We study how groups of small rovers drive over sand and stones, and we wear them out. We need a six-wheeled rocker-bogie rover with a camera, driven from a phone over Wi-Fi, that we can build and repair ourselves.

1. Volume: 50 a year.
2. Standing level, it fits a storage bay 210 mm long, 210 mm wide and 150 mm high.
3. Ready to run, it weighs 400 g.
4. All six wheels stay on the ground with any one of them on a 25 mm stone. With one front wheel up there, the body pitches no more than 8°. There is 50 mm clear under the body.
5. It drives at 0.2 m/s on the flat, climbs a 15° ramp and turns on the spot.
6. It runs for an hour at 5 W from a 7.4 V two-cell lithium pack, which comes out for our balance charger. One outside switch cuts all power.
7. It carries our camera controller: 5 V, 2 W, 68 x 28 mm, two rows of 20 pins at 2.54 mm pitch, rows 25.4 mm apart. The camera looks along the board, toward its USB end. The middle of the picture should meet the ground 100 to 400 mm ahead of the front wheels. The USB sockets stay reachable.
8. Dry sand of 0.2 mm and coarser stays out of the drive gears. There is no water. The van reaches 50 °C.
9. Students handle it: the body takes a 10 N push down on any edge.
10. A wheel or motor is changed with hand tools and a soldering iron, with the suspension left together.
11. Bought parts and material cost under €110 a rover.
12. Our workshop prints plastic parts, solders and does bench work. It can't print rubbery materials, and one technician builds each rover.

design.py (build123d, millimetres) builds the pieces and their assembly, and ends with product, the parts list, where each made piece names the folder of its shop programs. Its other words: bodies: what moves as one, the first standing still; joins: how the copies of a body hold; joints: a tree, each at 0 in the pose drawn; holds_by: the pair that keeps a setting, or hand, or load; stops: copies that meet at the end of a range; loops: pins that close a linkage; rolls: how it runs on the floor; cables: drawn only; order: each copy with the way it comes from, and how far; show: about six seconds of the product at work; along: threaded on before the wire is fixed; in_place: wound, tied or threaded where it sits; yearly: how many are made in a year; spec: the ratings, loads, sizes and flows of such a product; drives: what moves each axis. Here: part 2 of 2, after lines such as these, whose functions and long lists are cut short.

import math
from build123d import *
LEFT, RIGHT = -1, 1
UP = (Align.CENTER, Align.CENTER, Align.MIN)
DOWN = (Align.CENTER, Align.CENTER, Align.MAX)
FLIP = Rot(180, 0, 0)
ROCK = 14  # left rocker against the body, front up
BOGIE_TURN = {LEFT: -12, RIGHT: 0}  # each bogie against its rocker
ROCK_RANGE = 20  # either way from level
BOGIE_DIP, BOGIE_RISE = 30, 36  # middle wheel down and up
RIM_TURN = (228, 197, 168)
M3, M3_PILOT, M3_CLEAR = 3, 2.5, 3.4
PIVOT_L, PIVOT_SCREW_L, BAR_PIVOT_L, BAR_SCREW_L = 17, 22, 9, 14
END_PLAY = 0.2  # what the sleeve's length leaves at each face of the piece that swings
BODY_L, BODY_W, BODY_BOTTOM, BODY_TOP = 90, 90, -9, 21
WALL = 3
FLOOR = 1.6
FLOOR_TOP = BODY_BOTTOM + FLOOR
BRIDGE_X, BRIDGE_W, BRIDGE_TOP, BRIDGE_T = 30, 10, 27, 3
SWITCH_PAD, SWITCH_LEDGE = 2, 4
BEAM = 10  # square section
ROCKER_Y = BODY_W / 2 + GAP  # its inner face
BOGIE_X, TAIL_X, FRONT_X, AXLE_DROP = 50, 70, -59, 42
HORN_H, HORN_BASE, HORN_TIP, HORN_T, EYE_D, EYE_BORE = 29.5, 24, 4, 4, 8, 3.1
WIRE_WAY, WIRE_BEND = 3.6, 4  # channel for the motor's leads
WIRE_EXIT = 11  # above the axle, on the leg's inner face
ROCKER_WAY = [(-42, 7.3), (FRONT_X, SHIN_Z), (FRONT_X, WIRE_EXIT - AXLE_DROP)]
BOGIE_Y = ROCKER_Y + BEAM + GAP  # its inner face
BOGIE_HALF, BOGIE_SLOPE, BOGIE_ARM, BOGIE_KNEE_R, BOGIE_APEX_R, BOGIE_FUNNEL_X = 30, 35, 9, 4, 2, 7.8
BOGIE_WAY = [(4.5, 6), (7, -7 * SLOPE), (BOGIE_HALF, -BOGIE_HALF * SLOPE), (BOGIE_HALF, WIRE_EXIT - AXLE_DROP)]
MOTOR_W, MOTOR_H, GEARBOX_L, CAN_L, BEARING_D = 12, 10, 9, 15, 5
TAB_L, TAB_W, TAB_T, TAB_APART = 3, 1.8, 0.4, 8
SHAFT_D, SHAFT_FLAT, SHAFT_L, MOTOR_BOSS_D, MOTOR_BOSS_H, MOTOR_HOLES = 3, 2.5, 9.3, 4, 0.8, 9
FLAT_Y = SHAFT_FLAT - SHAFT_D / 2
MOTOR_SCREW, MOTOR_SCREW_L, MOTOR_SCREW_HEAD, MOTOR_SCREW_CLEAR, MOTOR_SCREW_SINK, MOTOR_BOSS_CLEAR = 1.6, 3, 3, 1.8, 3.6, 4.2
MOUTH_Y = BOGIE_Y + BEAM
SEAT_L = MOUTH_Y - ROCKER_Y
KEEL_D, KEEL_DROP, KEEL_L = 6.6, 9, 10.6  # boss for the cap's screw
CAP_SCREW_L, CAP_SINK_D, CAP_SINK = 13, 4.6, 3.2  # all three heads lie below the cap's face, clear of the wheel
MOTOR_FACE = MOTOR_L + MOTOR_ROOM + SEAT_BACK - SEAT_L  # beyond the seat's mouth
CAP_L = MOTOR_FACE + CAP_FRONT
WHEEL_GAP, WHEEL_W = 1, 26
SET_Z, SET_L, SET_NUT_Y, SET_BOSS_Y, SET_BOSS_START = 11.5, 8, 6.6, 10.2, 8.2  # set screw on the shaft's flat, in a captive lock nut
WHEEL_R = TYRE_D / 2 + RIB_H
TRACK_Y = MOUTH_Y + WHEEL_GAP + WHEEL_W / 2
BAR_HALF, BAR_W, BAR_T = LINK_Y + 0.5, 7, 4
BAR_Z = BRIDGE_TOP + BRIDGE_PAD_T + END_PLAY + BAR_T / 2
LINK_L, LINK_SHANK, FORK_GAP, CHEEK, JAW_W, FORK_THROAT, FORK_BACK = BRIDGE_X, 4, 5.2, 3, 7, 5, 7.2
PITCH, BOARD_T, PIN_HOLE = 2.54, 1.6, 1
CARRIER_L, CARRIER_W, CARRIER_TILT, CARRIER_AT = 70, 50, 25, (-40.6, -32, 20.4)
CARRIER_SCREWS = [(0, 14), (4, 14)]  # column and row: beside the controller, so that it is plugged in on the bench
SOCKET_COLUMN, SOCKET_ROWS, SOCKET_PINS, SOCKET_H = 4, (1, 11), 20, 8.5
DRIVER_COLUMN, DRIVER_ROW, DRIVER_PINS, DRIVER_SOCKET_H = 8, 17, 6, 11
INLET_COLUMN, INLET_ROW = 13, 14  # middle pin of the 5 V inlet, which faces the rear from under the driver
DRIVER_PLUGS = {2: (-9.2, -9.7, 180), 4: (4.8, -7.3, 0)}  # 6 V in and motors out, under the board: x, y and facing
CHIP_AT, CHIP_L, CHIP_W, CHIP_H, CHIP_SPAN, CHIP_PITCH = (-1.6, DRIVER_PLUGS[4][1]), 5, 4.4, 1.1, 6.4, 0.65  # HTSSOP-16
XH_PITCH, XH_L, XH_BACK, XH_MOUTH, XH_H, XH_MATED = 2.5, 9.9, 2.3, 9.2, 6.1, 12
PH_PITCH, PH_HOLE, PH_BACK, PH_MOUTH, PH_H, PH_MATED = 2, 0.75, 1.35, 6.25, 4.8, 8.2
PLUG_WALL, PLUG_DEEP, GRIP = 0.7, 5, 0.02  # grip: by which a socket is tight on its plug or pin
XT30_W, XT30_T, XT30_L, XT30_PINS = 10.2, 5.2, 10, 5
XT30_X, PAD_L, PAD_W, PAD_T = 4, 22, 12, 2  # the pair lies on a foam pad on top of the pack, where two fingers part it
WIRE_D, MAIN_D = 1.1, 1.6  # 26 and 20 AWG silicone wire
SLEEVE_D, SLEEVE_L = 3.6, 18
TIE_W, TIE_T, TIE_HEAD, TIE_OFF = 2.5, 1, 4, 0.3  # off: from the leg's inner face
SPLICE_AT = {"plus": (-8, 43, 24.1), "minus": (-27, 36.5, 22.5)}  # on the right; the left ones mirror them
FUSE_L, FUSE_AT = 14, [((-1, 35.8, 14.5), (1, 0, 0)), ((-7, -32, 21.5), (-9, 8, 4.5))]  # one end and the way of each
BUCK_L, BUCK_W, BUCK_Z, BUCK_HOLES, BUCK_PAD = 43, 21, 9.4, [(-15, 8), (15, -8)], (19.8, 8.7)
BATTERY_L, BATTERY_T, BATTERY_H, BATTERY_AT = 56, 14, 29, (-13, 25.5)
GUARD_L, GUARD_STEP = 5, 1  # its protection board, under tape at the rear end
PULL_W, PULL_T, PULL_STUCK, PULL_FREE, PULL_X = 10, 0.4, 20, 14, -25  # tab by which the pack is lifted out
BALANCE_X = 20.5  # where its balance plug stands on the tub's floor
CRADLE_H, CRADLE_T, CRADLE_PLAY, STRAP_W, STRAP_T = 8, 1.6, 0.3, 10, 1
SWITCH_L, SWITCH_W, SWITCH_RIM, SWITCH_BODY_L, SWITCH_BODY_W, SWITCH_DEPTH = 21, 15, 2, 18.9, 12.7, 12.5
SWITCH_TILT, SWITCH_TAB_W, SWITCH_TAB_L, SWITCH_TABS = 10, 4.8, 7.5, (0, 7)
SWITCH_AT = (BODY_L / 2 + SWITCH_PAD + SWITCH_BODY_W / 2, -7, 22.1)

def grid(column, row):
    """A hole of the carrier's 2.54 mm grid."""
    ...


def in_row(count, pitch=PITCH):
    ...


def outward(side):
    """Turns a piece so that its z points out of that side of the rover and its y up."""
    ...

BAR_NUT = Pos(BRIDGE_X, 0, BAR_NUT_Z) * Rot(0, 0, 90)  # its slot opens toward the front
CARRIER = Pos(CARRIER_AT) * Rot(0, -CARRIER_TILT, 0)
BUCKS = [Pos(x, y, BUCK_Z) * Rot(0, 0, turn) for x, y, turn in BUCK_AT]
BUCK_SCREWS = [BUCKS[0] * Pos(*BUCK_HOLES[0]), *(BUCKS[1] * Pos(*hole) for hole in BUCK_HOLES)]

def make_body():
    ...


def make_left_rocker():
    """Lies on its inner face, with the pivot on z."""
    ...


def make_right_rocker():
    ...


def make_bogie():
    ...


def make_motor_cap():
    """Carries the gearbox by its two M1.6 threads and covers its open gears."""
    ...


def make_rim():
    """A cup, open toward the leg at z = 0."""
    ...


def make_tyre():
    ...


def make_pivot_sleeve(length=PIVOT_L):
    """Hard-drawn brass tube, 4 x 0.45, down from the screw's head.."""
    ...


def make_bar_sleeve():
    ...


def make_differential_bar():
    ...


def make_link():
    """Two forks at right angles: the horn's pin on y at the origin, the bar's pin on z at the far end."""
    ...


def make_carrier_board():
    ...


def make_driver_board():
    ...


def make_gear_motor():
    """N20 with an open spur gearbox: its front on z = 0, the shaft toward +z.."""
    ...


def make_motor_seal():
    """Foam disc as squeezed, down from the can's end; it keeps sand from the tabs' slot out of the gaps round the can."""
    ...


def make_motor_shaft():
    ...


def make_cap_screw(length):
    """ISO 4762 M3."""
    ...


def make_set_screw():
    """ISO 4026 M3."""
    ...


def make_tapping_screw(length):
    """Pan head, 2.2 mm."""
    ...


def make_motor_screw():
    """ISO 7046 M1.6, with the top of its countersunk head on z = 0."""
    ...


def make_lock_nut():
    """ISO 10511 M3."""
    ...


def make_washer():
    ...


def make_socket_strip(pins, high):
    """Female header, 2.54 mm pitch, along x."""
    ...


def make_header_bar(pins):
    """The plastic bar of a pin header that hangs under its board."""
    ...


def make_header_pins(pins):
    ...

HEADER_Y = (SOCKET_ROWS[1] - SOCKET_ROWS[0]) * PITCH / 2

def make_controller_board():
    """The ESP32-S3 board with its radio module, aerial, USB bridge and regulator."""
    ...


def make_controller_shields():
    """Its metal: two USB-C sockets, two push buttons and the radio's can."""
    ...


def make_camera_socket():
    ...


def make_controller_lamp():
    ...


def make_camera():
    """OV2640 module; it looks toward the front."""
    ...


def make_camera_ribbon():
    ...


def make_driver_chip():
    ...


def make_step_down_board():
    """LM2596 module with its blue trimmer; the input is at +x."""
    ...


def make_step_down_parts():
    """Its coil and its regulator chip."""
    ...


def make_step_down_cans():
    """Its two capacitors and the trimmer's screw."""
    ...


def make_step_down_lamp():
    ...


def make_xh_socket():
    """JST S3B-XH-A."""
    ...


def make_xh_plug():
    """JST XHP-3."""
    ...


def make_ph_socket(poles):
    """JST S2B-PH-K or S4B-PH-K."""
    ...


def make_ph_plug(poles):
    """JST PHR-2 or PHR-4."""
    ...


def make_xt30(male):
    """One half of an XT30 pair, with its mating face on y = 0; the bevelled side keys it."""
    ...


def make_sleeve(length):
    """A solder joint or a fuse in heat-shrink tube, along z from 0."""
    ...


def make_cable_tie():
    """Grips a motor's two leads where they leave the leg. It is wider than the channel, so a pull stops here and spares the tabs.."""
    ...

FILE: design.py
def make_battery():
    """Two 7 x 29 x 51 pouch cells, and across their tabs the protection board, which carries its own thermistor."""
    with BuildPart() as pack:
        with Locations((-GUARD_L / 2, 0)):
            Box(BATTERY_L - GUARD_L, BATTERY_T, BATTERY_H, align=UP)
        fillet(pack.edges().filter_by(Axis.X), 1.5)
        with Locations(((BATTERY_L - GUARD_L) / 2, 0, GUARD_STEP)):
            Box(GUARD_L, BATTERY_T - 2 * GUARD_STEP, BATTERY_H - 2 * GUARD_STEP, align=UP)
    return pack.part


def make_battery_tab():
    """Stuck to the pack's flank below z = 0; two fingers take what stands above."""
    with BuildPart() as tab:
        with BuildSketch(Plane.XZ):
            with Locations((0, (PULL_FREE - PULL_STUCK) / 2)):
                RectangleRounded(PULL_W, PULL_STUCK + PULL_FREE, 2)
        extrude(amount=-PULL_T)
    return tab.part


def make_battery_pad():
    """Keeps the hard plug off the pack's foil."""
    with BuildPart() as cushion:
        Box(PAD_L, PAD_W, PAD_T, align=UP)
    return cushion.part


def make_battery_strap():
    """Round the pack and the strip of floor between two slots."""
    with BuildPart() as strap:
        with BuildSketch(Plane.YZ):
            with Locations((0, (BATTERY_H - FLOOR) / 2)):
                RectangleRounded(BATTERY_T + 2 * STRAP_T, BATTERY_H + FLOOR + 2 * STRAP_T, STRAP_T)
                Rectangle(BATTERY_T, BATTERY_H + FLOOR, mode=Mode.SUBTRACT)
        extrude(amount=STRAP_W / 2, both=True)
    return strap.part


def make_switch_housing():
    with BuildPart() as housing:
        Box(SWITCH_L, SWITCH_W, SWITCH_RIM, align=UP)
        fillet(housing.edges().filter_by(Axis.Z), 1)
        chamfer(housing.faces().sort_by(Axis.Z)[-1].edges(), 0.5)
        Box(SWITCH_BODY_L, SWITCH_BODY_W, SWITCH_DEPTH, align=DOWN)
        with Locations((0, 0, -4.6)):  # well for the rocker
            Box(SWITCH_BODY_L - 2, SWITCH_BODY_W - 1.4, SWITCH_L, align=UP, mode=Mode.SUBTRACT)
        with Locations(Location((0, 0, SWITCH_RIM / 2), (90, 0, 0))):
            Cylinder(0.65, SWITCH_BODY_W - 0.5, mode=Mode.SUBTRACT)
        with Locations(*[(x, 0, -SWITCH_DEPTH) for x in SWITCH_TABS]):
            Box(0.8, SWITCH_TAB_W, SWITCH_TAB_L, align=DOWN)
    return housing.part


def make_switch_rocker():
    """Level, with its pivot on y."""
    r, slope, top = SWITCH_BODY_L / 2 - 1.15, math.tan(math.radians(SWITCH_TILT)), SWITCH_RIM / 2 + 1.3
    with BuildPart() as rocker:
        with BuildSketch(Plane.XZ):
            Circle(r)
            Polygon((0, top), (-r, top + r * slope), (-r, -2), (r, -2), (r, top + r * slope), align=None, mode=Mode.INTERSECT)
        extrude(amount=SWITCH_BODY_W / 2 - 0.85, both=True)
        with Locations(Rot(90, 0, 0)):
            Cylinder(0.6, SWITCH_BODY_W - 0.6)
    return rocker.part


def make_switch_glue():
    """Hot-melt fillet between the switch and the rear wall, up to its bezel and round its left end."""
    with BuildPart() as glue:
        with BuildSketch(Plane.XY.offset(SWITCH_AT[2] + SWITCH_RIM)):
            with Locations((SWITCH_AT[0] - 1.5, SWITCH_AT[1] - 0.5)):
                RectangleRounded(SWITCH_W + 2, SWITCH_L + 3, 2.5)
        extrude(amount=-9)
        fillet(glue.edges().group_by(Axis.Z)[0] + glue.edges().group_by(Axis.Z)[-1], 0.9)
        with Locations(SWITCH_AT):
            Box(SWITCH_BODY_W, SWITCH_BODY_L, SWITCH_DEPTH, align=DOWN, mode=Mode.SUBTRACT)
            Box(SWITCH_W, SWITCH_L, 2 * SWITCH_RIM, align=UP, mode=Mode.SUBTRACT)
        with Locations((SWITCH_AT[0] + SWITCH_BODY_W / 2, 0, 0)):
            Box(SWITCH_W, BODY_W, BODY_W, align=(Align.MIN, Align.CENTER, Align.CENTER), mode=Mode.SUBTRACT)
        with Locations((0, 0, BODY_TOP)):
            Box(BODY_L, BODY_W, BODY_TOP, align=DOWN, mode=Mode.SUBTRACT)
        with Locations((BODY_L / 2, SWITCH_AT[1], BODY_TOP - WALL)):
            Box(2 * SWITCH_PAD, SWITCH_BODY_L, BODY_TOP, align=DOWN, mode=Mode.SUBTRACT)
    return glue.part


def make_carrier_glue():
    """Hot-melt bead along the perfboard's front edge."""
    front, foot = -BODY_L / 2 + WALL, CARRIER.position
    corner, toe = (CARRIER * Pos(0, 0, BOARD_T)).position, (CARRIER * Pos(3.2, 0, BOARD_T)).position
    with BuildPart() as glue:
        with BuildSketch(Plane.XZ.offset(-foot.Y)):
            with BuildLine():
                Polyline((front, BODY_TOP), (front, foot.Z), (foot.X, foot.Z), (corner.X, corner.Z), (toe.X, toe.Z))
                ThreePointArc((toe.X, toe.Z), (corner.X + 0.3, toe.Z + 0.8), (front, BODY_TOP))
            make_face()
        extrude(amount=-CARRIER_W)
    return glue.part


# ---------------------------------------------------------------- pose


def root(f, low, high):
    for _ in range(50):
        middle = (low + high) / 2
        low, high = (middle, high) if f(low) * f(middle) > 0 else (low, middle)
    return low


def horn_pin(rock):
    return Vector(HORN_H * math.sin(math.radians(rock)), 0, HORN_H * math.cos(math.radians(rock)))


def bar_pin(side, swing):
    return Vector(BRIDGE_X - side * BAR_HALF * math.sin(math.radians(swing)), side * BAR_HALF * math.cos(math.radians(swing)), BAR_Z)


def slack(side, rock, swing):
    """How much further apart a link's two pins would stand than its length."""
    span = bar_pin(side, swing) - horn_pin(rock)
    return math.hypot(span.X, span.Z) - LINK_L


SWING = root(lambda swing: slack(LEFT, ROCK, swing), -30, 30)
ROCKS = {LEFT: ROCK, RIGHT: root(lambda rock: slack(RIGHT, rock, SWING), -40, 40)}
SIDES = {LEFT: "left", RIGHT: "right"}
AXLES = [(side, place) for side in SIDES for place in ("front", "middle", "rear")]


def axle(side, place):
    """A wheel's axle on the middle plane, in the body frame, turned as its leg."""
    rocker = Rot(0, ROCKS[side], 0)
    if place == "front":
        return rocker * Pos(FRONT_X, 0, -AXLE_DROP)
    return rocker * Pos(BOGIE_X, 0, 0) * Rot(0, BOGIE_TURN[side], 0) * Pos(BOGIE_HALF if place == "rear" else -BOGIE_HALF, 0, -AXLE_DROP)


def standing():
    front, rear, left = (axle(side, place).position + Vector(0, side * TRACK_Y, 0) for side, place in ((RIGHT, "front"), (RIGHT, "rear"), (LEFT, "rear")))
    up = (left - rear).cross(rear - front).normalized()
    height = WHEEL_R * math.sqrt(1 - up.Y**2) + WHEEL_W / 2 * abs(up.Y) - up.dot(rear)
    return Plane(origin=-height * up, x_dir=rear - front, z_dir=up).location.inverse()


BODY = standing()
ROCKER = {side: BODY * Rot(0, ROCKS[side], 0) for side in SIDES}
BOGIE = {side: ROCKER[side] * Pos(BOGIE_X, 0, 0) * Rot(0, BOGIE_TURN[side], 0) for side in SIDES}
BAR = BODY * Pos(BRIDGE_X, 0, BAR_Z) * Rot(0, 0, SWING)
LINK = {side: BODY * Plane(origin=horn_pin(ROCKS[side]) + Vector(0, bar_pin(side, SWING).Y, 0), x_dir=(span := Vector(bar_pin(side, SWING).X, 0, BAR_Z) - horn_pin(ROCKS[side])), z_dir=span.cross(Vector(0, 1, 0))).location for side in SIDES}
SEAT = {(side, place): BODY * axle(side, place) * Pos(0, side * MOUTH_Y, 0) * outward(side) for side, place in AXLES}
TIE = {(side, place): SEAT[side, place] * Pos(0, WIRE_EXIT, -(SEAT_L if place == "front" else BEAM) - TIE_OFF) for side, place in AXLES}
WHEEL = {(side, place): BODY * Pos(axle(side, place).position) * Pos(0, side * (MOUTH_Y + WHEEL_GAP), 0) * outward(side) for side, place in AXLES}
RIM = {at: WHEEL[at] * Rot(0, 0, RIM_TURN[n % 3]) for n, at in enumerate(AXLES)}
BOARD = BODY * CARRIER
SOCKETS = [BOARD * Pos(*grid(SOCKET_COLUMN + (SOCKET_PINS - 1) / 2, row), BOARD_T) for row in SOCKET_ROWS]
CONTROLLER = SOCKETS[0] * Pos(0, HEADER_Y, SOCKET_H + PITCH)
DRIVER_SOCKET = BOARD * Pos(*grid(DRIVER_COLUMN + (DRIVER_PINS - 1) / 2, DRIVER_ROW), BOARD_T)
DRIVER = DRIVER_SOCKET * Pos(0, 0, DRIVER_SOCKET_H + PITCH)
SWITCH = BODY * Pos(SWITCH_AT) * Rot(0, 0, -90)
BATTERY = BODY * Pos(*BATTERY_AT, FLOOR_TOP)
INLET = BOARD * Pos(*grid(INLET_COLUMN, INLET_ROW), BOARD_T)
BALANCE = BODY * Pos(BALANCE_X + XH_H / 2, BATTERY_AT[1], FLOOR_TOP + PLUG_DEEP - XH_MOUTH) * Rot(0, -90, 0)
PH = {poles: DRIVER * Pos(x, y, 0) * Rot(0, 0, turn) * FLIP for poles, (x, y, turn) in DRIVER_PLUGS.items()}
PAD = BATTERY * Pos(XT30_X - BATTERY_AT[0], 0, BATTERY_H)
XT30 = PAD * Pos(0, 0, PAD_T + XT30_T / 2) * Rot(0, 0, -90)
SPLICE = {(side, pole): BODY * Pos(x, side * y, z) * Rot(0, 90, 0) * Pos(0, 0, -SLEEVE_L / 2) for side in SIDES for pole, (x, y, z) in SPLICE_AT.items()}
FUSES = [BODY * Plane(origin=at, z_dir=along).location for at, along in FUSE_AT]


def beside(frame, side, y):
    return frame * Pos(0, side * y, 0) * outward(side)


# Under the heads of the rockers' and the bogies' screws, then the bar's
PIVOTS = [*(beside(BODY, side, ROCKER_Y + BEAM + END_PLAY) for side in SIDES), *(beside(ROCKER[side] * Pos(BOGIE_X, 0, 0), side, MOUTH_Y + END_PLAY) for side in SIDES)]
BAR_PIVOT = BODY * BAR_NUT * Pos(0, 0, BAR_PIVOT_L)


if __name__ == "__main__":
    bogie, rim, tyre, cap, link = make_bogie(), make_rim(), make_tyre(), make_motor_cap(), make_link()
    motor, shaft, nut, washer = make_gear_motor(), make_motor_shaft(), make_lock_nut(), make_washer()
    motor_screw, cap_screw, board_screw = make_motor_screw(), make_tapping_screw(CAP_SCREW_L), make_tapping_screw(8)
    assembly = Compound(children=[
        BODY * make_body(),  # Body-1
        beside(ROCKER[LEFT], LEFT, ROCKER_Y) * make_left_rocker(),  # Left rocker-1
        ROCKER[RIGHT] * Pos(0, ROCKER_Y, 0) * outward(LEFT) * make_right_rocker(),  # Right rocker-1
        *[beside(BOGIE[side], side, BOGIE_Y) * bogie for side in SIDES],  # Bogie
        BAR * make_differential_bar(),  # Differential bar-1
        *[LINK[side] * link for side in SIDES],  # Link
        *[SEAT[at] * cap for at in AXLES],  # Motor cap
        *[SEAT[at] * Pos(0, 0, MOTOR_FACE) * motor for at in AXLES],  # Gear motor
        *[SEAT[at] * Pos(0, 0, MOTOR_FACE - GEARBOX_L - CAN_L) * make_motor_seal() for at in AXLES],  # Motor seal
        *[RIM[at] * Pos(0, 0, MOTOR_FACE - WHEEL_GAP) * shaft for at in AXLES],  # Motor shaft
        *[SEAT[at] * Pos(x, 0, CAP_L) * motor_screw for at in AXLES for x in in_row(2, MOTOR_HOLES)],  # Motor screw
        *[SEAT[at] * Pos(0, -KEEL_DROP, CAP_L - CAP_SINK) * cap_screw for at in AXLES],  # Cap screw
        *[TIE[at] * Rot(0, 0, 180 if at[0] == RIGHT else 0) * make_cable_tie() for at in AXLES],  # Cable tie
        *[RIM[at] * rim for at in AXLES],  # Rim
        *[RIM[at] * tyre for at in AXLES],  # Tyre
        *[place * make_pivot_sleeve() for place in PIVOTS],  # Pivot sleeve
        BAR_PIVOT * make_bar_sleeve(),  # Bar sleeve-1
        *[place * make_cap_screw(PIVOT_SCREW_L) for place in PIVOTS[:2]],  # Rocker screw
        *[place * make_cap_screw(PIVOT_SCREW_L) for place in PIVOTS[2:]],  # Bogie screw
        BAR_PIVOT * make_cap_screw(BAR_SCREW_L),  # Bar screw-1
        *[beside(LINK[side], -side, FORK_GAP / 2 + CHEEK) * make_cap_screw(12) for side in SIDES],  # Link screw
        *[LINK[side] * Pos(LINK_L, 0, FORK_GAP / 2 + CHEEK) * make_cap_screw(12) for side in SIDES],  # Link screw
        *[place * Pos(0, 0, -PIVOT_L) * Rot(0, 0, 30) * FLIP * nut for place in PIVOTS[:2]],  # Lock nut
        *[place * Pos(0, 0, -PIVOT_L) * FLIP * nut for place in PIVOTS[2:]],  # Lock nut
        BODY * BAR_NUT * Rot(0, 0, 30) * FLIP * nut,  # Lock nut
        *[RIM[at] * Pos(0, SET_NUT_Y, SET_Z) * Rot(90, 0, 30) * nut for at in AXLES],  # Lock nut
        *[RIM[at] * Pos(0, FLAT_Y + SET_L, SET_Z) * Rot(-90, 0, 0) * make_set_screw() for at in AXLES],  # Set screw
        *[beside(BODY, side, BODY_W / 2) * washer for side in SIDES],  # Pivot washer
        *[beside(BOGIE[side], side, ROCKER_Y + BEAM) * washer for side in SIDES],  # Pivot washer
        BOARD * make_carrier_board(),  # Carrier board-1
        *[BOARD * Pos(*grid(*at), BOARD_T) * board_screw for at in CARRIER_SCREWS],  # Board screw
        BODY * make_carrier_glue(),  # Carrier glue-1
        *[place * make_socket_strip(SOCKET_PINS, SOCKET_H) for place in SOCKETS],  # Socket strip
        CONTROLLER * make_controller_board(),  # Controller board-1
        CONTROLLER * make_controller_shields(),  # Controller shields-1
        *[CONTROLLER * Pos(0, y, 0) * make_header_bar(SOCKET_PINS) for y in (-HEADER_Y, HEADER_Y)],  # Controller header
        *[CONTROLLER * Pos(0, y, 0) * make_header_pins(SOCKET_PINS) for y in (-HEADER_Y, HEADER_Y)],  # Controller pins
        CONTROLLER * make_controller_lamp(),  # Controller lamp-1
        CONTROLLER * make_camera_socket(),  # Camera socket-1
        CONTROLLER * make_camera_ribbon(),  # Camera ribbon-1
        CONTROLLER * make_camera(),  # Camera-1
        DRIVER_SOCKET * make_socket_strip(DRIVER_PINS, DRIVER_SOCKET_H),  # Driver socket-1
        DRIVER * make_driver_board(),  # Driver board-1
        DRIVER * Pos(*CHIP_AT, BOARD_T) * make_driver_chip(),  # Driver chip-1
        DRIVER * make_header_bar(DRIVER_PINS),  # Driver header-1
        DRIVER * make_header_pins(DRIVER_PINS),  # Driver pins-1
        *[BODY * buck * make_step_down_board() for buck in BUCKS],  # Step-down board
        *[BODY * buck * make_step_down_parts() for buck in BUCKS],  # Step-down coil and chip
        *[BODY * buck * make_step_down_cans() for buck in BUCKS],  # Step-down capacitors
        *[BODY * buck * make_step_down_lamp() for buck in BUCKS],  # Step-down lamp
        *[BODY * post * Pos(0, 0, BOARD_T) * board_screw for post in BUCK_SCREWS],  # Board screw
        INLET * make_xh_socket(),  # Inlet socket-1
        INLET * make_xh_plug(),  # Inlet plug-1
        PH[2] * make_ph_socket(2),  # Supply socket-1
        PH[2] * make_ph_plug(2),  # Supply plug-1
        PH[4] * make_ph_socket(4),  # Motor socket-1
        PH[4] * make_ph_plug(4),  # Motor plug-1
        XT30 * make_xt30(False),  # Battery socket-1
        XT30 * make_xt30(True),  # Battery plug-1
        *[place * make_sleeve(SLEEVE_L) for place in SPLICE.values()],  # Splice
        *[place * make_sleeve(FUSE_L) for place in FUSES],  # Fuse
        BATTERY * make_battery(),  # Battery-1
        BALANCE * make_xh_plug(),  # Balance plug-1
        BATTERY * Pos(PULL_X - BATTERY_AT[0], BATTERY_T / 2, BATTERY_H) * make_battery_tab(),  # Battery tab-1
        PAD * make_battery_pad(),  # Battery pad-1
        BATTERY * make_battery_strap(),  # Battery strap-1
        SWITCH * make_switch_housing(),  # Switch housing-1
        SWITCH * Pos(0, 0, SWITCH_RIM / 2) * Rot(0, SWITCH_TILT, 0) * make_switch_rocker(),  # Switch rocker-1
        BODY * make_switch_glue(),  # Switch glue-1
    ])


# ---------------------------------------------------------------- product


def point(frame, *at):
    return list((frame * Pos(*at)).position)


def way(frame, *along):
    return list((frame * Pos(*along)).position - frame.position)


def made(folder, material="PETG", finish="white plastic"):
    return {"folder": folder, "material": material, "finish": finish}


def bought(name, material, finish, grams, **more):
    return {"bought": name, "material": material, "finish": finish, "grams": grams, **more}


def tapped(d, pitch, start, end):
    return {"male": False, "d": d, "pitch": pitch, "from": start, "to": end}


def each(name, numbers):
    return [f"{name}-{n}" for n in numbers]


N20 = "micro metal gear motor N20, 150:1, 6 V, 85 rpm, 0.36 A, shaft 3 x 9.3"
ESP32 = "ESP32-S3-WROOM camera controller with OV2640 camera, 5 V 2 W"
LM2596 = "LM2596 step-down module, 3 A, 43 x 21"
KCD1 = "KCD1-101 rocker switch, 1-pole, 6 A"
HEADER6 = "pin strip, 6 ways at 2.54 mm"
ACROSS, UPWARD = way(BODY, 0, 1, 0), way(BODY, 0, 0, 1)
NUMBER = {at: n for n, at in enumerate(AXLES, 1)}
SIDE_NUMBER = {LEFT: 1, RIGHT: 2}
ROCKER_COPY = {LEFT: "Left rocker-1", RIGHT: "Right rocker-1"}
WHEEL_NAME = {(side, place): f"{SIDES[side]} {place} wheel" for side, place in AXLES}
LEG_NAME = {(side, place): f"{SIDES[side]} {'rocker' if place == 'front' else 'bogie'}" for side, place in AXLES}


def drive_copies(at):
    n = NUMBER[at]
    return [f"Gear motor-{n}", f"Motor seal-{n}", f"Motor cap-{n}", f"Cap screw-{n}", f"Cable tie-{n}", *each("Motor screw", (2 * n - 1, 2 * n))]


def put(copies, direction, travel):
    return {"put": copies, "from": direction, "travel": travel}


def drive_steps(at):
    n, out = NUMBER[at], way(SEAT[at], 0, 0, 1)
    return [
        {"group": f"drive {n}", "steps": [{"put": [f"Gear motor-{n}", f"Motor shaft-{n}"]}, put([f"Motor seal-{n}"], way(SEAT[at], 0, 0, -1), 10), put([f"Motor cap-{n}"], out, 20), put(each("Motor screw", (2 * n - 1, 2 * n)), out, 15)]},
        put([f"@drive {n}"], out, 30),
        put([f"Cap screw-{n}"], out, 20),
        {"put": [f"Cable tie-{n}"], "in_place": "tied"},
    ]


def side_steps(side):
    n, name, out, inward = SIDE_NUMBER[side], SIDES[side], way(BODY, 0, side, 0), way(BODY, 0, -side, 0)
    return [
        {"group": f"{name} side", "steps": [
            {"put": [ROCKER_COPY[side]]},
            put([f"Lock nut-{n + 2}"], inward, 10),
            put([f"Pivot sleeve-{n + 2}"], out, 10),
            put([f"Pivot washer-{n + 2}"], out, 15),
            put([f"Bogie-{n}"], out, 30),
            put([f"Bogie screw-{n}"], out, 30),
            *[step for at in AXLES if at[0] == side for step in drive_steps(at)],
        ]},
        put([f"Lock nut-{n}"], UPWARD, 40),
        put([f"Pivot sleeve-{n}"], out, 15),
        put([f"Pivot washer-{n}"], out, 15),
        put([f"@{name} side"], out, 40),
        put([f"Rocker screw-{n}"], out, 30),
    ]


def wheel_steps(at):
    """The tyre is fitted on the bench. The wheel is then pushed on until it bottoms, and its set screw nipped up through the tread, to 0.1 N m above the lock nut's drag."""
    n, out, inward = NUMBER[at], way(SEAT[at], 0, 0, 1), way(SEAT[at], 0, 0, -1)
    return [
        {"group": f"wheel {n}", "steps": [{"put": [f"Rim-{n}"]}, put([f"Lock nut-{n + 5}"], inward, 20), put([f"Set screw-{n}"], way(RIM[at], 0, 1, 0), 20), put([f"Tyre-{n}"], inward, 30)]},
        put([f"@wheel {n}"], out, 30),
    ]


def buck_copies(n):
    return [f"Step-down {part}-{n}" for part in ("board", "coil and chip", "capacitors", "lamp")]


NORMAL, UNDER = way(BOARD, 0, 0, 1), way(BOARD, 0, 0, -1)
CARRIER_COPIES = ["Carrier board-1", "Socket strip-1", "Socket strip-2", "Driver socket-1", "Inlet socket-1"]
DRIVER_COPIES = ["Driver board-1", "Driver header-1", "Driver pins-1", "Supply socket-1", "Motor socket-1", "Driver chip-1"]
PLUGS = ["Inlet plug-1", "Supply plug-1", "Motor plug-1"]
CONTROLLER_COPIES = ["Controller board-1", "Controller shields-1", "Controller lamp-1", *each("Controller header", (1, 2)), *each("Controller pins", (1, 2)), "Camera socket-1", "Camera ribbon-1", "Camera-1"]

# Supply rails
#   7.4 V, 3 A fuse: 2S pack -> XT30 -> fuse -> rocker switch, which stops everything -> both step-down modules
#   6 V, 3 A: rear module -> fuse -> driver board; the DRV8411 and its two 0.2 ohm shunts hold the motors to 1 A a side.
#     The module needs 1.2 V in hand, so under 7.2 V this rail sinks with the pack, to 5.4 V at the end of a charge
#   5 V, 3 A: front module -> carrier inlet -> controller and camera, 0.4 A; the inlet's third wire senses the pack
#   The pack is lifted out to be charged, through its XT30 and its balance plug, on a 2S balance charger
#   Return: on each module the two minus pads are one, so all three rails share it
# Motors: driver channel A -> left splices -> three left motors; channel B -> right splices -> three right motors; 0.36 A each, stalled
RED, BLACK = "#c8281e rubber", "black rubber"
POLES = {"plus": (RED, 1), "minus": (BLACK, -1)}


def lead(d, finish, *runs):
    """A wire through runs of points: (body, frame, points)."""
    stops = [(body, (frame * Pos(*at)).position) for body, frame, points in runs for at in points]
    ways = [(stops[min(n + 1, len(stops) - 1)][1] - here).normalized() + (here - stops[max(n - 1, 0)][1]).normalized() if 0 < n < len(stops) - 1 else stops[n or 1][1] - stops[n - 1 if n else 0][1] for n, (_, here) in enumerate(stops)]
    return {"d": d, "finish": finish, "through": [[body, list(here), list(along.normalized())] for (body, here), along in zip(stops, ways)]}


def in_body(*points, frame=BODY):
    return "body", frame, points


# A middle foot rises beside the tub's wall, so its leads go round its rear flank and stay under the tub: rearward, up and outward from the foot's back
ROUND_THE_FOOT = {
    1: [(2.5, 10, 4.8), (8, 8, 3), (11.3, 4.5, -0.5), (12.5, 0.5, -5.5), (9, -1, -8), (5.5, -0.5, -7)],
    -1: [(1.5, 10.8, 4), (8.5, 9.3, 2), (12.7, 5.5, -1.5), (12, 2.5, -7), (6, 1.2, -10), (-1, 0.5, -8)],
}


def down_the_leg(side, place, lane):
    """A motor wire's runs from the mouth of its channel to the motor's tab."""
    front, name = place == "front", LEG_NAME[side, place]
    corners = [Vector(-x if place == "middle" else x, 0, z) for x, z in (ROCKER_WAY if front else BOGIE_WAY)]
    inner, points = ROCKER_Y if front else BOGIE_Y, []
    for a, b in zip(corners, corners[1:]):
        along = (b - a).normalized()
        aside = Vector(-along.Z, 0, along.X) * lane * 0.6 + Vector(0, side * (inner + BEAM / 2), 0)
        points += [tuple(a + along * step + aside) for step in ((2,) if points else (0, 4))]
        points.append(tuple(b - along * (WIRE_BEND if b is corners[-1] else 2) + aside))
    x = -side * lane
    tied = [(WIRE_D / 2 * x, 0, z) for z in (TIE_OFF + 1, 0, -TIE_W)]
    if place == "middle":
        bow = [(-side * rear, up, z - SEAT_L) for rear, up, z in ROUND_THE_FOOT[lane]]
    else:
        bow = [*([] if front else [(1.2 * x, WIRE_EXIT - 0.3, -SEAT_L - 1.5)]), (2.5 * x, WIRE_EXIT / 2, -SEAT_L - 7.5)]
    loop = [*bow, (TAB_APART / 2 * x, 0.3, -SEAT_L - 3), (TAB_APART / 2 * x, 0, MOTOR_FACE - GEARBOX_L - CAN_L - TAB_L)]
    return [(name, ROCKER[side] if front else BOGIE[side], points), (name, TIE[side, place], tied), (name, SEAT[side, place], loop)]

# Each motor wire outside its leg: points on the body and on the rocker, with y as the distance from the middle.
# All but the front minus, which loops outside the rocker, first hang in a bight inside the wall, which pays out for the whole swing of rocker and bogie
FREE_RUNS = {
    ("front", "plus"): ([(-19.5, 41.5, 23), (-20, 40.8, 16), (-23.5, 40.8, 12), (-27, 40.8, 16), (-25.5, 41, 22.5), (-25, 46, 24)], [(-31, 49.5, 13), (-37, 51, 10.5)]),
    ("front", "minus"): ([(-15, 40, 22), (-13, 44.5, 21.8), (-11, 48.5, 20.5)], [(-11, 55.5, 15.5), (-9, 57.2, 7.5), (-11, 57.2, 1.5), (-16, 57.2, -1.5), (-21, 57.2, 0), (-25, 57.2, 3.5), (-31, 57.2, 4), (-35, 55.5, 8), (-39, 52, 9.5)]),
    ("middle", "plus"): ([(3.5, 41.8, 23.3), (3, 41, 16), (6.5, 41, 12), (9.5, 41, 16), (7.5, 41.3, 22), (8, 45.5, 22.8), (11.5, 48.5, 20)], [(16, 49, 18.5), (26, 50, 13.5), (34, 54, 13), (41.5, 59, 12)]),
    ("middle", "minus"): ([(-15, 38.8, 21.5), (-13, 41, 14), (-8, 41, 8.5), (-3, 41, 13), (0, 41, 20.5), (3, 45, 21.7), (8, 49, 16.5)], [(20, 50, 10.5), (30, 54, 7.5), (37, 58.5, 9), (42, 61, 9.5)]),
    ("rear", "plus"): ([(5, 41.8, 23.8), (6.5, 39.7, 17), (10.5, 39.7, 13), (13.5, 40.5, 17), (11, 41.3, 22), (11.5, 45.5, 23), (14.5, 48, 21.3)], [(18, 48, 21.5), (24, 49, 17), (30, 50, 11.5), (37, 53, 10), (45, 56.5, 11.5), (51.5, 60, 11.5)]),
    ("rear", "minus"): ([(-15.5, 37.5, 20.5), (-13, 39.6, 13), (-7, 39.6, 8.5), (-1.5, 39.6, 13), (2, 40, 20.5), (5, 44.5, 21.8), (11, 48, 17.5)], [(19, 48, 15.5), (30, 50, 9), (41, 54, 8.5), (50, 59, 10)]),
}


def motor_lead(side, place, pole):
    (finish, lane), (on_body, on_rocker) = POLES[pole], FREE_RUNS[place, pole]
    start = in_body((0, 0, 0 if (place, pole) == ("front", "plus") else SLEEVE_L), frame=SPLICE[side, pole])
    rocker = (f"{SIDES[side]} rocker", ROCKER[side], [(x, side * y, z) for x, y, z in on_rocker])
    return lead(WIRE_D, finish, start, in_body(*[(x, side * y, z) for x, y, z in on_body]), rocker, *down_the_leg(side, place, lane))


def pad(module, end, pole, on_top=False):
    """A step-down module's solder pad, and the wire's first 3 mm from it."""
    x, y = BUCK_PAD[0] * {"in": 1, "out": -1}[end], -BUCK_PAD[1] * POLES[pole][1]
    return [(BUCKS[module] * Pos(x, y, z)).position for z in ((BOARD_T, BOARD_T + 3) if on_top else (0, -3))]


def from_motor_plug(n, *points):
    y = in_row(4, PH_PITCH)[n]
    return [in_body((PH_MATED, y, PH_H / 2), (PH_MATED + 3, y, PH_H / 2), frame=PH[4]), in_body((19 + n, -4, -7), (19.5 + n, 1, -10.5), (19.5 + n, 5.2, -13), (19 + n, 5.5, -18), frame=DRIVER), in_body(*points)]


def from_supply_plug(n, *points):
    y = in_row(2, PH_PITCH)[n]
    return [in_body((PH_MATED, y, PH_H / 2), (PH_MATED + 1, y, PH_H / 2), frame=PH[2]), in_body((-22 + n, -8, -6), (-21.5 + n, -2, -10.5), (-19 + n, 4.8, -12.5), (-17 + n, 5.5, -17), frame=DRIVER), in_body(*points)]


def from_inlet(n, *points):
    """Out of the plug, over the carrier's far edge and forward under it."""
    y, x = in_row(3, XH_PITCH)[n], XH_MATED + 9.6 - 1.3 * n
    over_the_edge = [(XH_MATED, y, XH_H / 2), (x - 4, y, XH_H / 2), (x, y + 4, 2.5), (x, 9.5, 1.8), (x, 12.2, -1), (x - 1, 10, -5.5)]
    return [in_body(*over_the_edge, frame=INLET), in_body(*points)]


def splice_end(side, pole, end):
    return in_body((0, 0, end * SLEEVE_L), frame=SPLICE[side, pole])


def xt30_pin(end, pole, *runs):
    """A solder cup of the pack's socket (end 1) or the rover's plug (end -1), and the lead's way on from it."""
    return [in_body(*[(-POLES[pole][1] * XT30_PINS / 2, end * (XT30_L + out), 0) for out in (0, 1.5)], frame=XT30), in_body(*runs)]


def pack_lead(pole):
    x, y = BATTERY_AT[0] + BATTERY_L / 2, BATTERY_AT[1] + POLES[pole][1] * XT30_PINS / 2
    return lead(MAIN_D, POLES[pole][0], *xt30_pin(1, pole, (x + 5, y, 20.5), (x + 1.5, y, 14.6), (x, y, 14.5)))


def balance_lead(n):
    """From the pack's minus, the tap between its cells or its plus."""
    x, y = BATTERY_AT[0] + BATTERY_L / 2, in_row(3, XH_PITCH)[n]
    loop = [(x + out, BATTERY_AT[1] + y, z) for out, z in ((0, 11), (3, 11.5), (9, 11.5), (11.5, 8), (8.5, 5))]
    return lead(WIRE_D, (BLACK, "white rubber", RED)[n], in_body(*loop), in_body((XH_MATED + 1.5, y, XH_H / 2), (XH_MATED, y, XH_H / 2), frame=BALANCE))


CABLES = [
    *[pack_lead(pole) for pole in POLES],
    *[balance_lead(n) for n in range(3)],
    lead(MAIN_D, RED, *xt30_pin(-1, "plus", (-10, 32, 26.4), (-9, 35.8, 22), (-5, 35.8, 15.5)), in_body((0, 0, -1.5), (0, 0, 0), frame=FUSES[0])),
    lead(MAIN_D, RED, in_body((0, 0, FUSE_L), (0, 0, FUSE_L + 2), frame=FUSES[0]), in_body((25, 36, 12), (37, 29, 8), (40, 12, 1), (36, -5, -2), (37, -11, -0.5), (41, -11.3, 0.7), (46, -11.3, 0.7), (53, -14.5, -0.5), (59.5, -15, 2.5), (59, -14.3, 7), (55.7, -14, 7.8))),
    lead(MAIN_D, RED, in_body((*SWITCH_AT[:2], SWITCH_AT[2] - SWITCH_DEPTH - SWITCH_TAB_L), (52, -7.5, -0.8), (46.5, -9, 0.7), (42, -9, 1), (37.5, -6, 2.5), *pad(0, "in", "plus")[::-1])),
    lead(MAIN_D, BLACK, *xt30_pin(-1, "minus", (-12.5, 27, 26.6), (-13, 33.5, 25.6), (-12.5, 35.8, 19), (-7, 35.8, 11), (4, 35.8, 10), (22, 35, 8), (33, 27, 4), (36, 17.5, 2.5), *pad(0, "in", "minus")[::-1])),
    lead(WIRE_D, RED, in_body(*pad(0, "in", "plus"), (33, 3, 3), (10, 17, 2.5), (1, 17.7, 2.5), (-6, 16.3, 3), *pad(1, "in", "plus")[::-1])),
    lead(WIRE_D, BLACK, in_body(*pad(0, "in", "minus", True), (39, 8, 17.5), (37.5, -5, 18.5), (28, -7, 20), (21, -6.5, 22.5), (13.5, -7, 27), (9, -8, 21), (6, -11, 10), (0, -22, 2), (-19, -28, 1), *pad(1, "out", "minus")[::-1])),
    lead(WIRE_D, BLACK, *from_inlet(2, (2, 10.5, 32), (-8, 7, 22), (-15, 7, 18), (-24, 7.3, 17.5), (-26.7, 12, 17), *pad(1, "in", "minus", True)[::-1])),
    lead(WIRE_D, RED, *from_inlet(1, (3, 8.5, 31), (-5, 4.5, 22), (-6, -2, 18.5), (-7, -16, 18), (-9, -22, 17), *pad(1, "out", "plus", True)[::-1])),
    lead(WIRE_D, RED, *from_inlet(0, (4, 12.5, 30), (-5, 13, 23), (-8.6, 15, 17.5), *pad(1, "in", "plus", True)[::-1])),
    lead(WIRE_D, RED, in_body(*pad(0, "out", "plus", True), (-3, -12, 19), (-1, -28, 17.5), (-2, -34, 18.5)), in_body((0, 0, -1.5), (0, 0, 0), frame=FUSES[1])),
    lead(WIRE_D, RED, *from_supply_plug(1, (-19, 13.5, 23.5), (-17, 7, 24), (-17, -6, 25), (-17.3, -15, 26), (-19.5, -19.5, 27)), in_body((0, 0, FUSE_L + 1.5), (0, 0, FUSE_L), frame=FUSES[1])),
    lead(WIRE_D, BLACK, *from_supply_plug(0, (-19, 17, 24), (-8, 16.5, 22.5), (-3.3, 15, 18), *pad(0, "out", "minus", True)[::-1])),
    lead(WIRE_D, RED, *from_motor_plug(3, (5, 10, 32), (-8, -15, 30), (-18, -31, 28), (-24, -36, 27), (-24, -42.5, 25.5), (-19.5, -44, 24.3)), splice_end(LEFT, "plus", 0)),
    lead(WIRE_D, BLACK, *from_motor_plug(2, (5, 9, 30), (-3, -18, 26), (-8, -33, 25.5), (-14, -36.5, 23)), splice_end(LEFT, "minus", 1)),
    lead(WIRE_D, BLACK, *from_motor_plug(1, (17, 20, 28), (22, 22, 20), (22.5, 31, 18), (18, 38, 18), (4, 38.2, 18.5), (-12, 38.2, 20.5)), splice_end(RIGHT, "minus", 1)),
    lead(WIRE_D, RED, *from_motor_plug(0, (16, 19.5, 26), (21.5, 21, 17), (22.5, 31, 15.5), (19, 38.5, 14.5), (10, 38.5, 8.6), (-10, 37.8, 7.8), (-17.5, 38.8, 13), (-21, 39.4, 21), (-22, 41.5, 25.5), (-19.5, 43.5, 25.3)), splice_end(RIGHT, "plus", 0)),
    *[motor_lead(side, place, pole) for side, place in AXLES for pole in POLES],
]

SHOW = [(-35, -1.5, 12, 0), (-70, -2.1, 24, 0), (-105, -1.1, 30, -4), (-140, 1.5, 32, -8), (-170, 4.6, 32, -10), (-135, 0.7, 24, -12),
        (-100, -1.1, 12, -12), (-60, -0.7, 0, -8), (-15, 1.1, -10, -3), (30, 2.9, -17, 0), (15, 1.2, -8, 0), (0, 0, 0, 0)]

product = {
    "name": "Six-wheeled rocker-bogie camera rover",
    "yearly": 50,
    "pieces": {
        "Body": made("body"),
        "Left rocker": made("left_rocker"),
        "Right rocker": made("right_rocker"),
        "Bogie": made("bogie"),
        "Differential bar": made("differential_bar"),
        "Link": made("link"),
        "Motor cap": made("motor_cap"),
        "Rim": made("rim"),
        "Tyre": made("tyre", "TPU", "black rubber"),
        "Pivot sleeve": made("pivot_sleeve", "brass C260", "brass"),
        "Bar sleeve": made("bar_sleeve", "brass C260", "brass"),
        "Carrier board": made("carrier_board", "FR4", "#0f7d62 plastic"),
        "Driver board": made("driver_board", "FR4", "#1c5f9e plastic"),
        "Gear motor": bought(N20, "steel", "zinc steel", 8.5, threads=[tapped(MOTOR_SCREW, 0.35, [x, 0, 0], [x, 0, -1.5]) for x in in_row(2, MOTOR_HOLES)]),
        "Motor shaft": bought(N20, "steel", "steel", 1.5),
        "Motor seal": bought("closed-cell silicone foam sheet, 3 mm, punched 13 across and trimmed to 11", "silicone foam", "white rubber", 0.08),
        "Motor screw": bought("countersunk screw ISO 7046, M1.6 x 3", "steel", "zinc steel", 0.05,
                              threads=[{"male": True, "d": MOTOR_SCREW, "pitch": 0.35, "from": [0, 0, -1], "to": [0, 0, -MOTOR_SCREW_L]}]),
        "Cap screw": {"bought": "TAPPING 2.2x13"},
        "Board screw": {"bought": "TAPPING 2.2x8"},
        "Rocker screw": {"bought": "ISO4762 M3x22", "finish": "stainless steel"},
        "Bogie screw": {"bought": "ISO4762 M3x22", "finish": "stainless steel"},
        "Bar screw": {"bought": "ISO4762 M3x14", "finish": "stainless steel"},
        "Link screw": bought("thread-forming socket screw DIN 7500 E, M3 x 12", "stainless steel", "stainless steel", 0.8,
                             threads=[{"male": True, "d": M3, "pitch": -0.5, "from": [0, 0, 0], "to": [0, 0, -12]}]),
        "Set screw": {"bought": "ISO4026 M3x8", "finish": "stainless steel"},
        "Lock nut": {"bought": "ISO10511 M3"},
        "Pivot washer": {"bought": "NYLON M4"},
        "Socket strip": bought("socket strip, 20 ways at 2.54 mm, 8.5 mm high", "pbt, glass-filled", "black plastic", 0.9),
        "Driver socket": bought("socket strip, 6 ways at 2.54 mm, 11 mm high", "pbt, glass-filled", "black plastic", 0.4),
        "Driver chip": bought("DRV8411 dual H-bridge in HTSSOP-16, 11 V, 4 A", "epoxy", "black plastic", 0.06),
        "Driver header": bought(HEADER6, "pbt, glass-filled", "black plastic", 0.1),
        "Driver pins": bought(HEADER6, "brass, tinned", "zinc steel", 0.25),
        "Controller board": bought(ESP32, "FR4", "#2b2f36 plastic", 6.5),
        "Controller shields": bought(ESP32, "steel", "stainless steel", 2.5),
        "Controller header": bought(ESP32, "pbt, glass-filled", "#d9b80f plastic", 0.4),
        "Controller pins": bought(ESP32, "brass, tinned", "zinc steel", 0.8),
        "Controller lamp": bought(ESP32, "epoxy", "#6f8cff plastic", 0.01),
        "Camera socket": bought(ESP32, "pa66", "white plastic", 0.2),
        "Camera ribbon": bought(ESP32, "polyimide", "#8a5226 plastic", 0.1),
        "Camera": bought(ESP32, "pc", "black plastic", 0.5),
        "Step-down board": bought(LM2596, "FR4", "#154c9c plastic", 4),
        "Step-down coil and chip": bought(LM2596, "ferrite", "#26282b plastic", 5.5),
        "Step-down capacitors": bought(LM2596, "aluminium", "aluminium", 1.5),
        "Step-down lamp": bought(LM2596, "epoxy", "#e0201c plastic", 0.01),
        "Inlet socket": bought("JST XH socket, 3 poles, side entry, 3 A", "pa66", "white plastic", 0.3),
        "Inlet plug": bought("JST XH plug, 3 poles, 3 A", "pa66", "white plastic", 0.3),
        "Supply socket": bought("JST PH socket, 2 poles, side entry, 2 A", "pa66", "white plastic", 0.2),
        "Supply plug": bought("JST PH plug, 2 poles, 2 A", "pa66", "white plastic", 0.1),
        "Motor socket": bought("JST PH socket, 4 poles, side entry, 2 A", "pa66", "white plastic", 0.3),
        "Motor plug": bought("JST PH plug, 4 poles, 2 A", "pa66", "white plastic", 0.2),
        "Battery socket": bought("XT30 socket, 15 A", "pa66", "yellow plastic", 0.8),
        "Battery plug": bought("XT30 plug, 15 A", "pa66", "yellow plastic", 0.8),
        "Splice": bought("solder splice in heat-shrink sleeve, 3.6 x 18", "polyolefin", "black plastic", 0.3),
        "Fuse": bought("axial fuse 2.8 x 7, 3 A, 125 V, soldered in line in a heat-shrink sleeve", "polyolefin", "black plastic", 0.4),
        "Cable tie": bought("cable tie 2.5 x 100, cut short", "pa66", "white nylon", 0.08),
        "Battery": bought("lithium polymer pack 2S, 7.4 V, 850 mAh, with protection board and thermistor, XT30 lead and balance lead", "lithium polymer", "#24262b plastic", 46),
        "Balance plug": bought("JST XH plug, 3 poles, 3 A, on a 2S balance lead", "pa66", "white plastic", 0.3),
        "Battery tab": bought("self-adhesive cloth tape 10 wide, folded to a pull tab", "fabric", "black fabric", 0.1),
        "Battery pad": bought("self-adhesive foam pad, 22 x 12 x 2", "EVA foam", "black rubber", 0.05),
        "Battery strap": bought("hook-and-loop strap 10 x 150", "fabric", "black fabric", 1),
        "Switch housing": bought(KCD1, "pa66", "black plastic", 2.8),
        "Switch rocker": bought(KCD1, "pa66", "#d02a35 plastic", 0.9),
        "Switch glue": bought("hot-melt glue, EVA resin", "EVA resin", "#9fb8e0 plastic", 0.8),
        "Carrier glue": bought("hot-melt glue, EVA resin", "EVA resin", "#b4c8ea plastic", 0.3),
    },
    "bodies": {
        **{f"{SIDES[side]} bogie": [f"Bogie-{n}", *drive_copies((side, "middle")), *drive_copies((side, "rear"))] for side, n in reversed(SIDE_NUMBER.items())},
        **{f"{SIDES[side]} rocker": [ROCKER_COPY[side], f"Bogie screw-{n}", *(f"{piece}-{n + 2}" for piece in ("Lock nut", "Pivot sleeve", "Pivot washer")), *drive_copies((side, "front"))] for side, n in SIDE_NUMBER.items()},
        "body": ["Body-1", *each("Rocker screw", (1, 2)), *each("Pivot sleeve", (1, 2)), *each("Pivot washer", (1, 2)), *each("Lock nut", (1, 2, 5)), "Bar screw-1", "Bar sleeve-1", *each("Board screw", range(1, 6)),
                 *CARRIER_COPIES, "Carrier glue-1", *CONTROLLER_COPIES, *DRIVER_COPIES, *buck_copies(1), *buck_copies(2), *PLUGS,
                 *each("Splice", range(1, 5)), *each("Fuse", (1, 2)), "Balance plug-1",  # they hang in their leads and give a little
                 "Battery-1", "Battery tab-1", "Battery pad-1", "Battery strap-1", "Battery socket-1", "Battery plug-1", "Switch housing-1", "Switch glue-1"],
        **{f"{name} link": [f"Link-{SIDE_NUMBER[side]}", *each("Link screw", (SIDE_NUMBER[side], SIDE_NUMBER[side] + 2))] for side, name in SIDES.items()},
        "bar": ["Differential bar-1"],
        **{WHEEL_NAME[at]: [*(f"{piece}-{n}" for piece in ("Motor shaft", "Rim", "Tyre", "Set screw")), f"Lock nut-{n + 5}"] for at, n in NUMBER.items()},
        "switch": ["Switch rocker-1"],
    },
    "joins": [
        *[[f"Tyre-{n}", f"Rim-{n}", "press"] for n in NUMBER.values()],  # the beads are stretched over the rim's ridges
        # the foam is tight on the motor's tabs and in the leg's pocket
        *[[f"Motor seal-{n}", other, "press"] for (side, place), n in NUMBER.items() for other in (f"Gear motor-{n}", ROCKER_COPY[side] if place == "front" else f"Bogie-{SIDE_NUMBER[side]}")],
        *[[sleeve, "Body-1", "press"] for sleeve in ("Pivot sleeve-1", "Pivot sleeve-2", "Bar sleeve-1")],
        *[[f"{piece}-{n + 2}", ROCKER_COPY[side], "press"] for side, n in SIDE_NUMBER.items() for piece in ("Pivot sleeve", "Lock nut")],
        *[[socket, "Carrier board-1", "solder"] for socket in CARRIER_COPIES[1:]],
        *[[part, "Driver board-1", "solder"] for part in DRIVER_COPIES[2:]],
        # plugs and pins are held by their spring contacts, and come out by hand
        *[[f"{name} plug-1", f"{name} socket-1", "press"] for name in ("Inlet", "Supply", "Motor", "Battery")],
        *[[f"Controller pins-{n}", f"Socket strip-{n}", "press"] for n in (1, 2)],
        ["Driver pins-1", "Driver socket-1", "press"],
        ["Carrier glue-1", "Carrier board-1", "glue"],
        ["Carrier glue-1", "Body-1", "glue"],
        ["Switch glue-1", "Switch housing-1", "glue"],
        ["Switch glue-1", "Body-1", "glue"],
        ["Battery pad-1", "Battery-1", "glue"],
        ["Battery tab-1", "Battery-1", "glue"],
        ["Battery strap-1", "Battery-1", "tie"],  # it closes by hook and loop
        ["Battery strap-1", "Body-1", "tie"],
    ],
    "joints": [
        # rockers and bogies swing freely: the ground under the wheels sets them
        *[{"name": f"{SIDES[side]} bogie", "type": "hinge", "on": on, "moves": moves, "at": point(BOGIE[side], 0, side * (BOGIE_Y + BEAM / 2), 0), "axis": way(BODY, 0, -side, 0),
           "range": [-BOGIE_DIP - BOGIE_TURN[side], BOGIE_RISE - BOGIE_TURN[side]], "holds_by": "load"}
          for side, on, moves in ((RIGHT, "right bogie", "right rocker"), (LEFT, "left rocker", "left bogie"))],
        *[{"name": f"{SIDES[side]} rocker", "type": "hinge", "on": on, "moves": moves, "at": point(BODY, 0, side * (ROCKER_Y + BEAM / 2), 0), "axis": way(BODY, 0, -side, 0),
           "range": [-ROCK_RANGE - ROCKS[side], ROCK_RANGE - ROCKS[side]], "holds_by": "load"}
          for side, on, moves in ((RIGHT, "right rocker", "body"), (LEFT, "body", "left rocker"))],
        # the rockers' stops also end the bar's swing, at 11 degrees, and the links'; a link slides only by its fork's play
        {"name": "bar", "type": "hinge", "on": "body", "moves": "bar", "at": point(BAR, 0, 0, 0), "axis": UPWARD},
        *[{"name": f"{name} link", "type": "turn-slide", "on": f"{name} rocker", "moves": f"{name} link", "at": point(LINK[side], 0, 0, 0), "axis": ACROSS} for side, name in SIDES.items()],
        *[{"name": WHEEL_NAME[at], "type": "hinge", "on": LEG_NAME[at], "moves": WHEEL_NAME[at], "at": point(SEAT[at], 0, 0, MOTOR_FACE), "axis": ACROSS} for at in AXLES],
        {"name": "switch", "type": "hinge", "on": "body", "moves": "switch", "at": point(SWITCH, 0, 0, SWITCH_RIM / 2), "axis": way(SWITCH, 0, 1, 0), "range": [-2 * SWITCH_TILT, 0],
         "holds_by": ["Switch rocker-1", "Switch housing-1"]},  # by the over-centre spring inside it
    ],
    "stops": [
        *[{"joint": f"{name} rocker", "at": end * ROCK_RANGE - ROCKS[side], "between": [ROCKER_COPY[side], "Body-1"]} for side, name in SIDES.items() for end in (-1, 1)],
        *[{"joint": f"{name} bogie", "at": end - BOGIE_TURN[side], "between": [f"Bogie-{SIDE_NUMBER[side]}", ROCKER_COPY[side]]} for side, name in SIDES.items() for end in (-BOGIE_DIP, BOGIE_RISE)],
    ],
    "loops": [{"between": [f"{name} link", "bar"], "type": "ball", "at": point(LINK[side], LINK_L, 0, 0), "axis": UPWARD} for side, name in SIDES.items()],
    "drives": [{"joint": WHEEL_NAME[at], "by": [f"Gear motor-{n}", f"Motor shaft-{n}"], "rated": 0.03, "peak": 0.12, "speed": 510} for at, n in NUMBER.items()],
    "rolls": {"along": [1, 0, 0], "wheels": [[WHEEL_NAME[at], f"Tyre-{n}"] for at, n in NUMBER.items()]},
    "cables": CABLES,
    "order": [  # the step-down modules are first trimmed on the bench, and leads are threaded and soldered as each unit goes in
        {"put": ["Body-1"]},
        *side_steps(LEFT),
        *side_steps(RIGHT),
        {"put": ["Lock nut-5"], "path": [way(BODY, -10, 0, 0), way(BODY, 0, 0, 30)]},
        put(["Bar sleeve-1"], UPWARD, 15),
        {"put": buck_copies(2), "path": [way(BODY, 0, 0, 0.3), way(BODY, 10, 0, 0), way(BODY, 0, 0, 40)]},
        {"put": buck_copies(1), "path": [way(BODY, 0, 0, 1.7), way(BODY, 0, 25, 0), way(BODY, -15, 0, 0), way(BODY, 0, 0, 40)]},
        put(each("Board screw", (3, 4, 5)), UPWARD, 40),
        {"group": "differential", "steps": [{"put": ["Differential bar-1"]}, put(each("Link", (1, 2)), way(BODY, -1, 0, 0), 15), put(each("Link screw", (3, 4)), UPWARD, 20)]},
        put(["@differential"], UPWARD, 20),
        put(["Bar screw-1"], UPWARD, 20),
        put(["Link screw-1"], way(BODY, 0, 1, 0), 15),
        put(["Link screw-2"], way(BODY, 0, -1, 0), 15),
        put(["Switch housing-1", "Switch rocker-1"], way(BODY, 1, 0, 0), 20),
        {"put": ["Switch glue-1"], "in_place": "poured"},  # hot melt from a gun, here and on the carrier
        put([*each("Splice", range(1, 5)), *each("Fuse", (1, 2))], UPWARD, 30),
        {"group": "carrier", "steps": [{"put": ["Carrier board-1"]}, put(CARRIER_COPIES[1:], NORMAL, 15), put(CONTROLLER_COPIES, NORMAL, 25)]},  # the bench takes the push of the 40 pins
        put(["@carrier"], NORMAL, 40),
        put(each("Board screw", (1, 2)), NORMAL, 30),
        {"put": ["Carrier glue-1"], "in_place": "poured"},
        put(["Inlet plug-1"], way(INLET, 1, 0, 0), 10),
        {"group": "driver", "steps": [{"put": ["Driver board-1"]}, put(["Driver chip-1"], NORMAL, 10), put(DRIVER_COPIES[1:-1], UNDER, 15)]},
        put(["@driver"], NORMAL, 25),
        put(["Supply plug-1"], way(PH[2], 1, 0, 0), 10),
        put(["Motor plug-1"], way(PH[4], 1, 0, 0), 10),
        *[step for at in AXLES for step in wheel_steps(at)],
        {"group": "pack", "steps": [{"put": ["Battery-1"]}, put(["Battery tab-1"], ACROSS, 10), put(["Battery pad-1"], UPWARD, 20)]},
        put(["@pack"], UPWARD, 50),
        {"put": ["Battery strap-1"], "in_place": "threaded"},
        {"put": ["Balance plug-1"], "path": [way(BODY, 0, 0, 25), way(BODY, -2, 0, 0), way(BODY, 0, 0, 30)]},  # it and the socket come on the pack's own leads
        put(["Battery socket-1"], UPWARD, 20),
        put(["Battery plug-1"], way(XT30, 0, -1, 0), 10),
    ],
    "show": [{"move": dict(zip(("roll", "left rocker", "left bogie", "right bogie"), pose)), "seconds": 0.55, "steady": True} for pose in SHOW],
    "spec": {"grams": 400, "volts": 7.4, "watts": 5, "run_hours": 1},
}
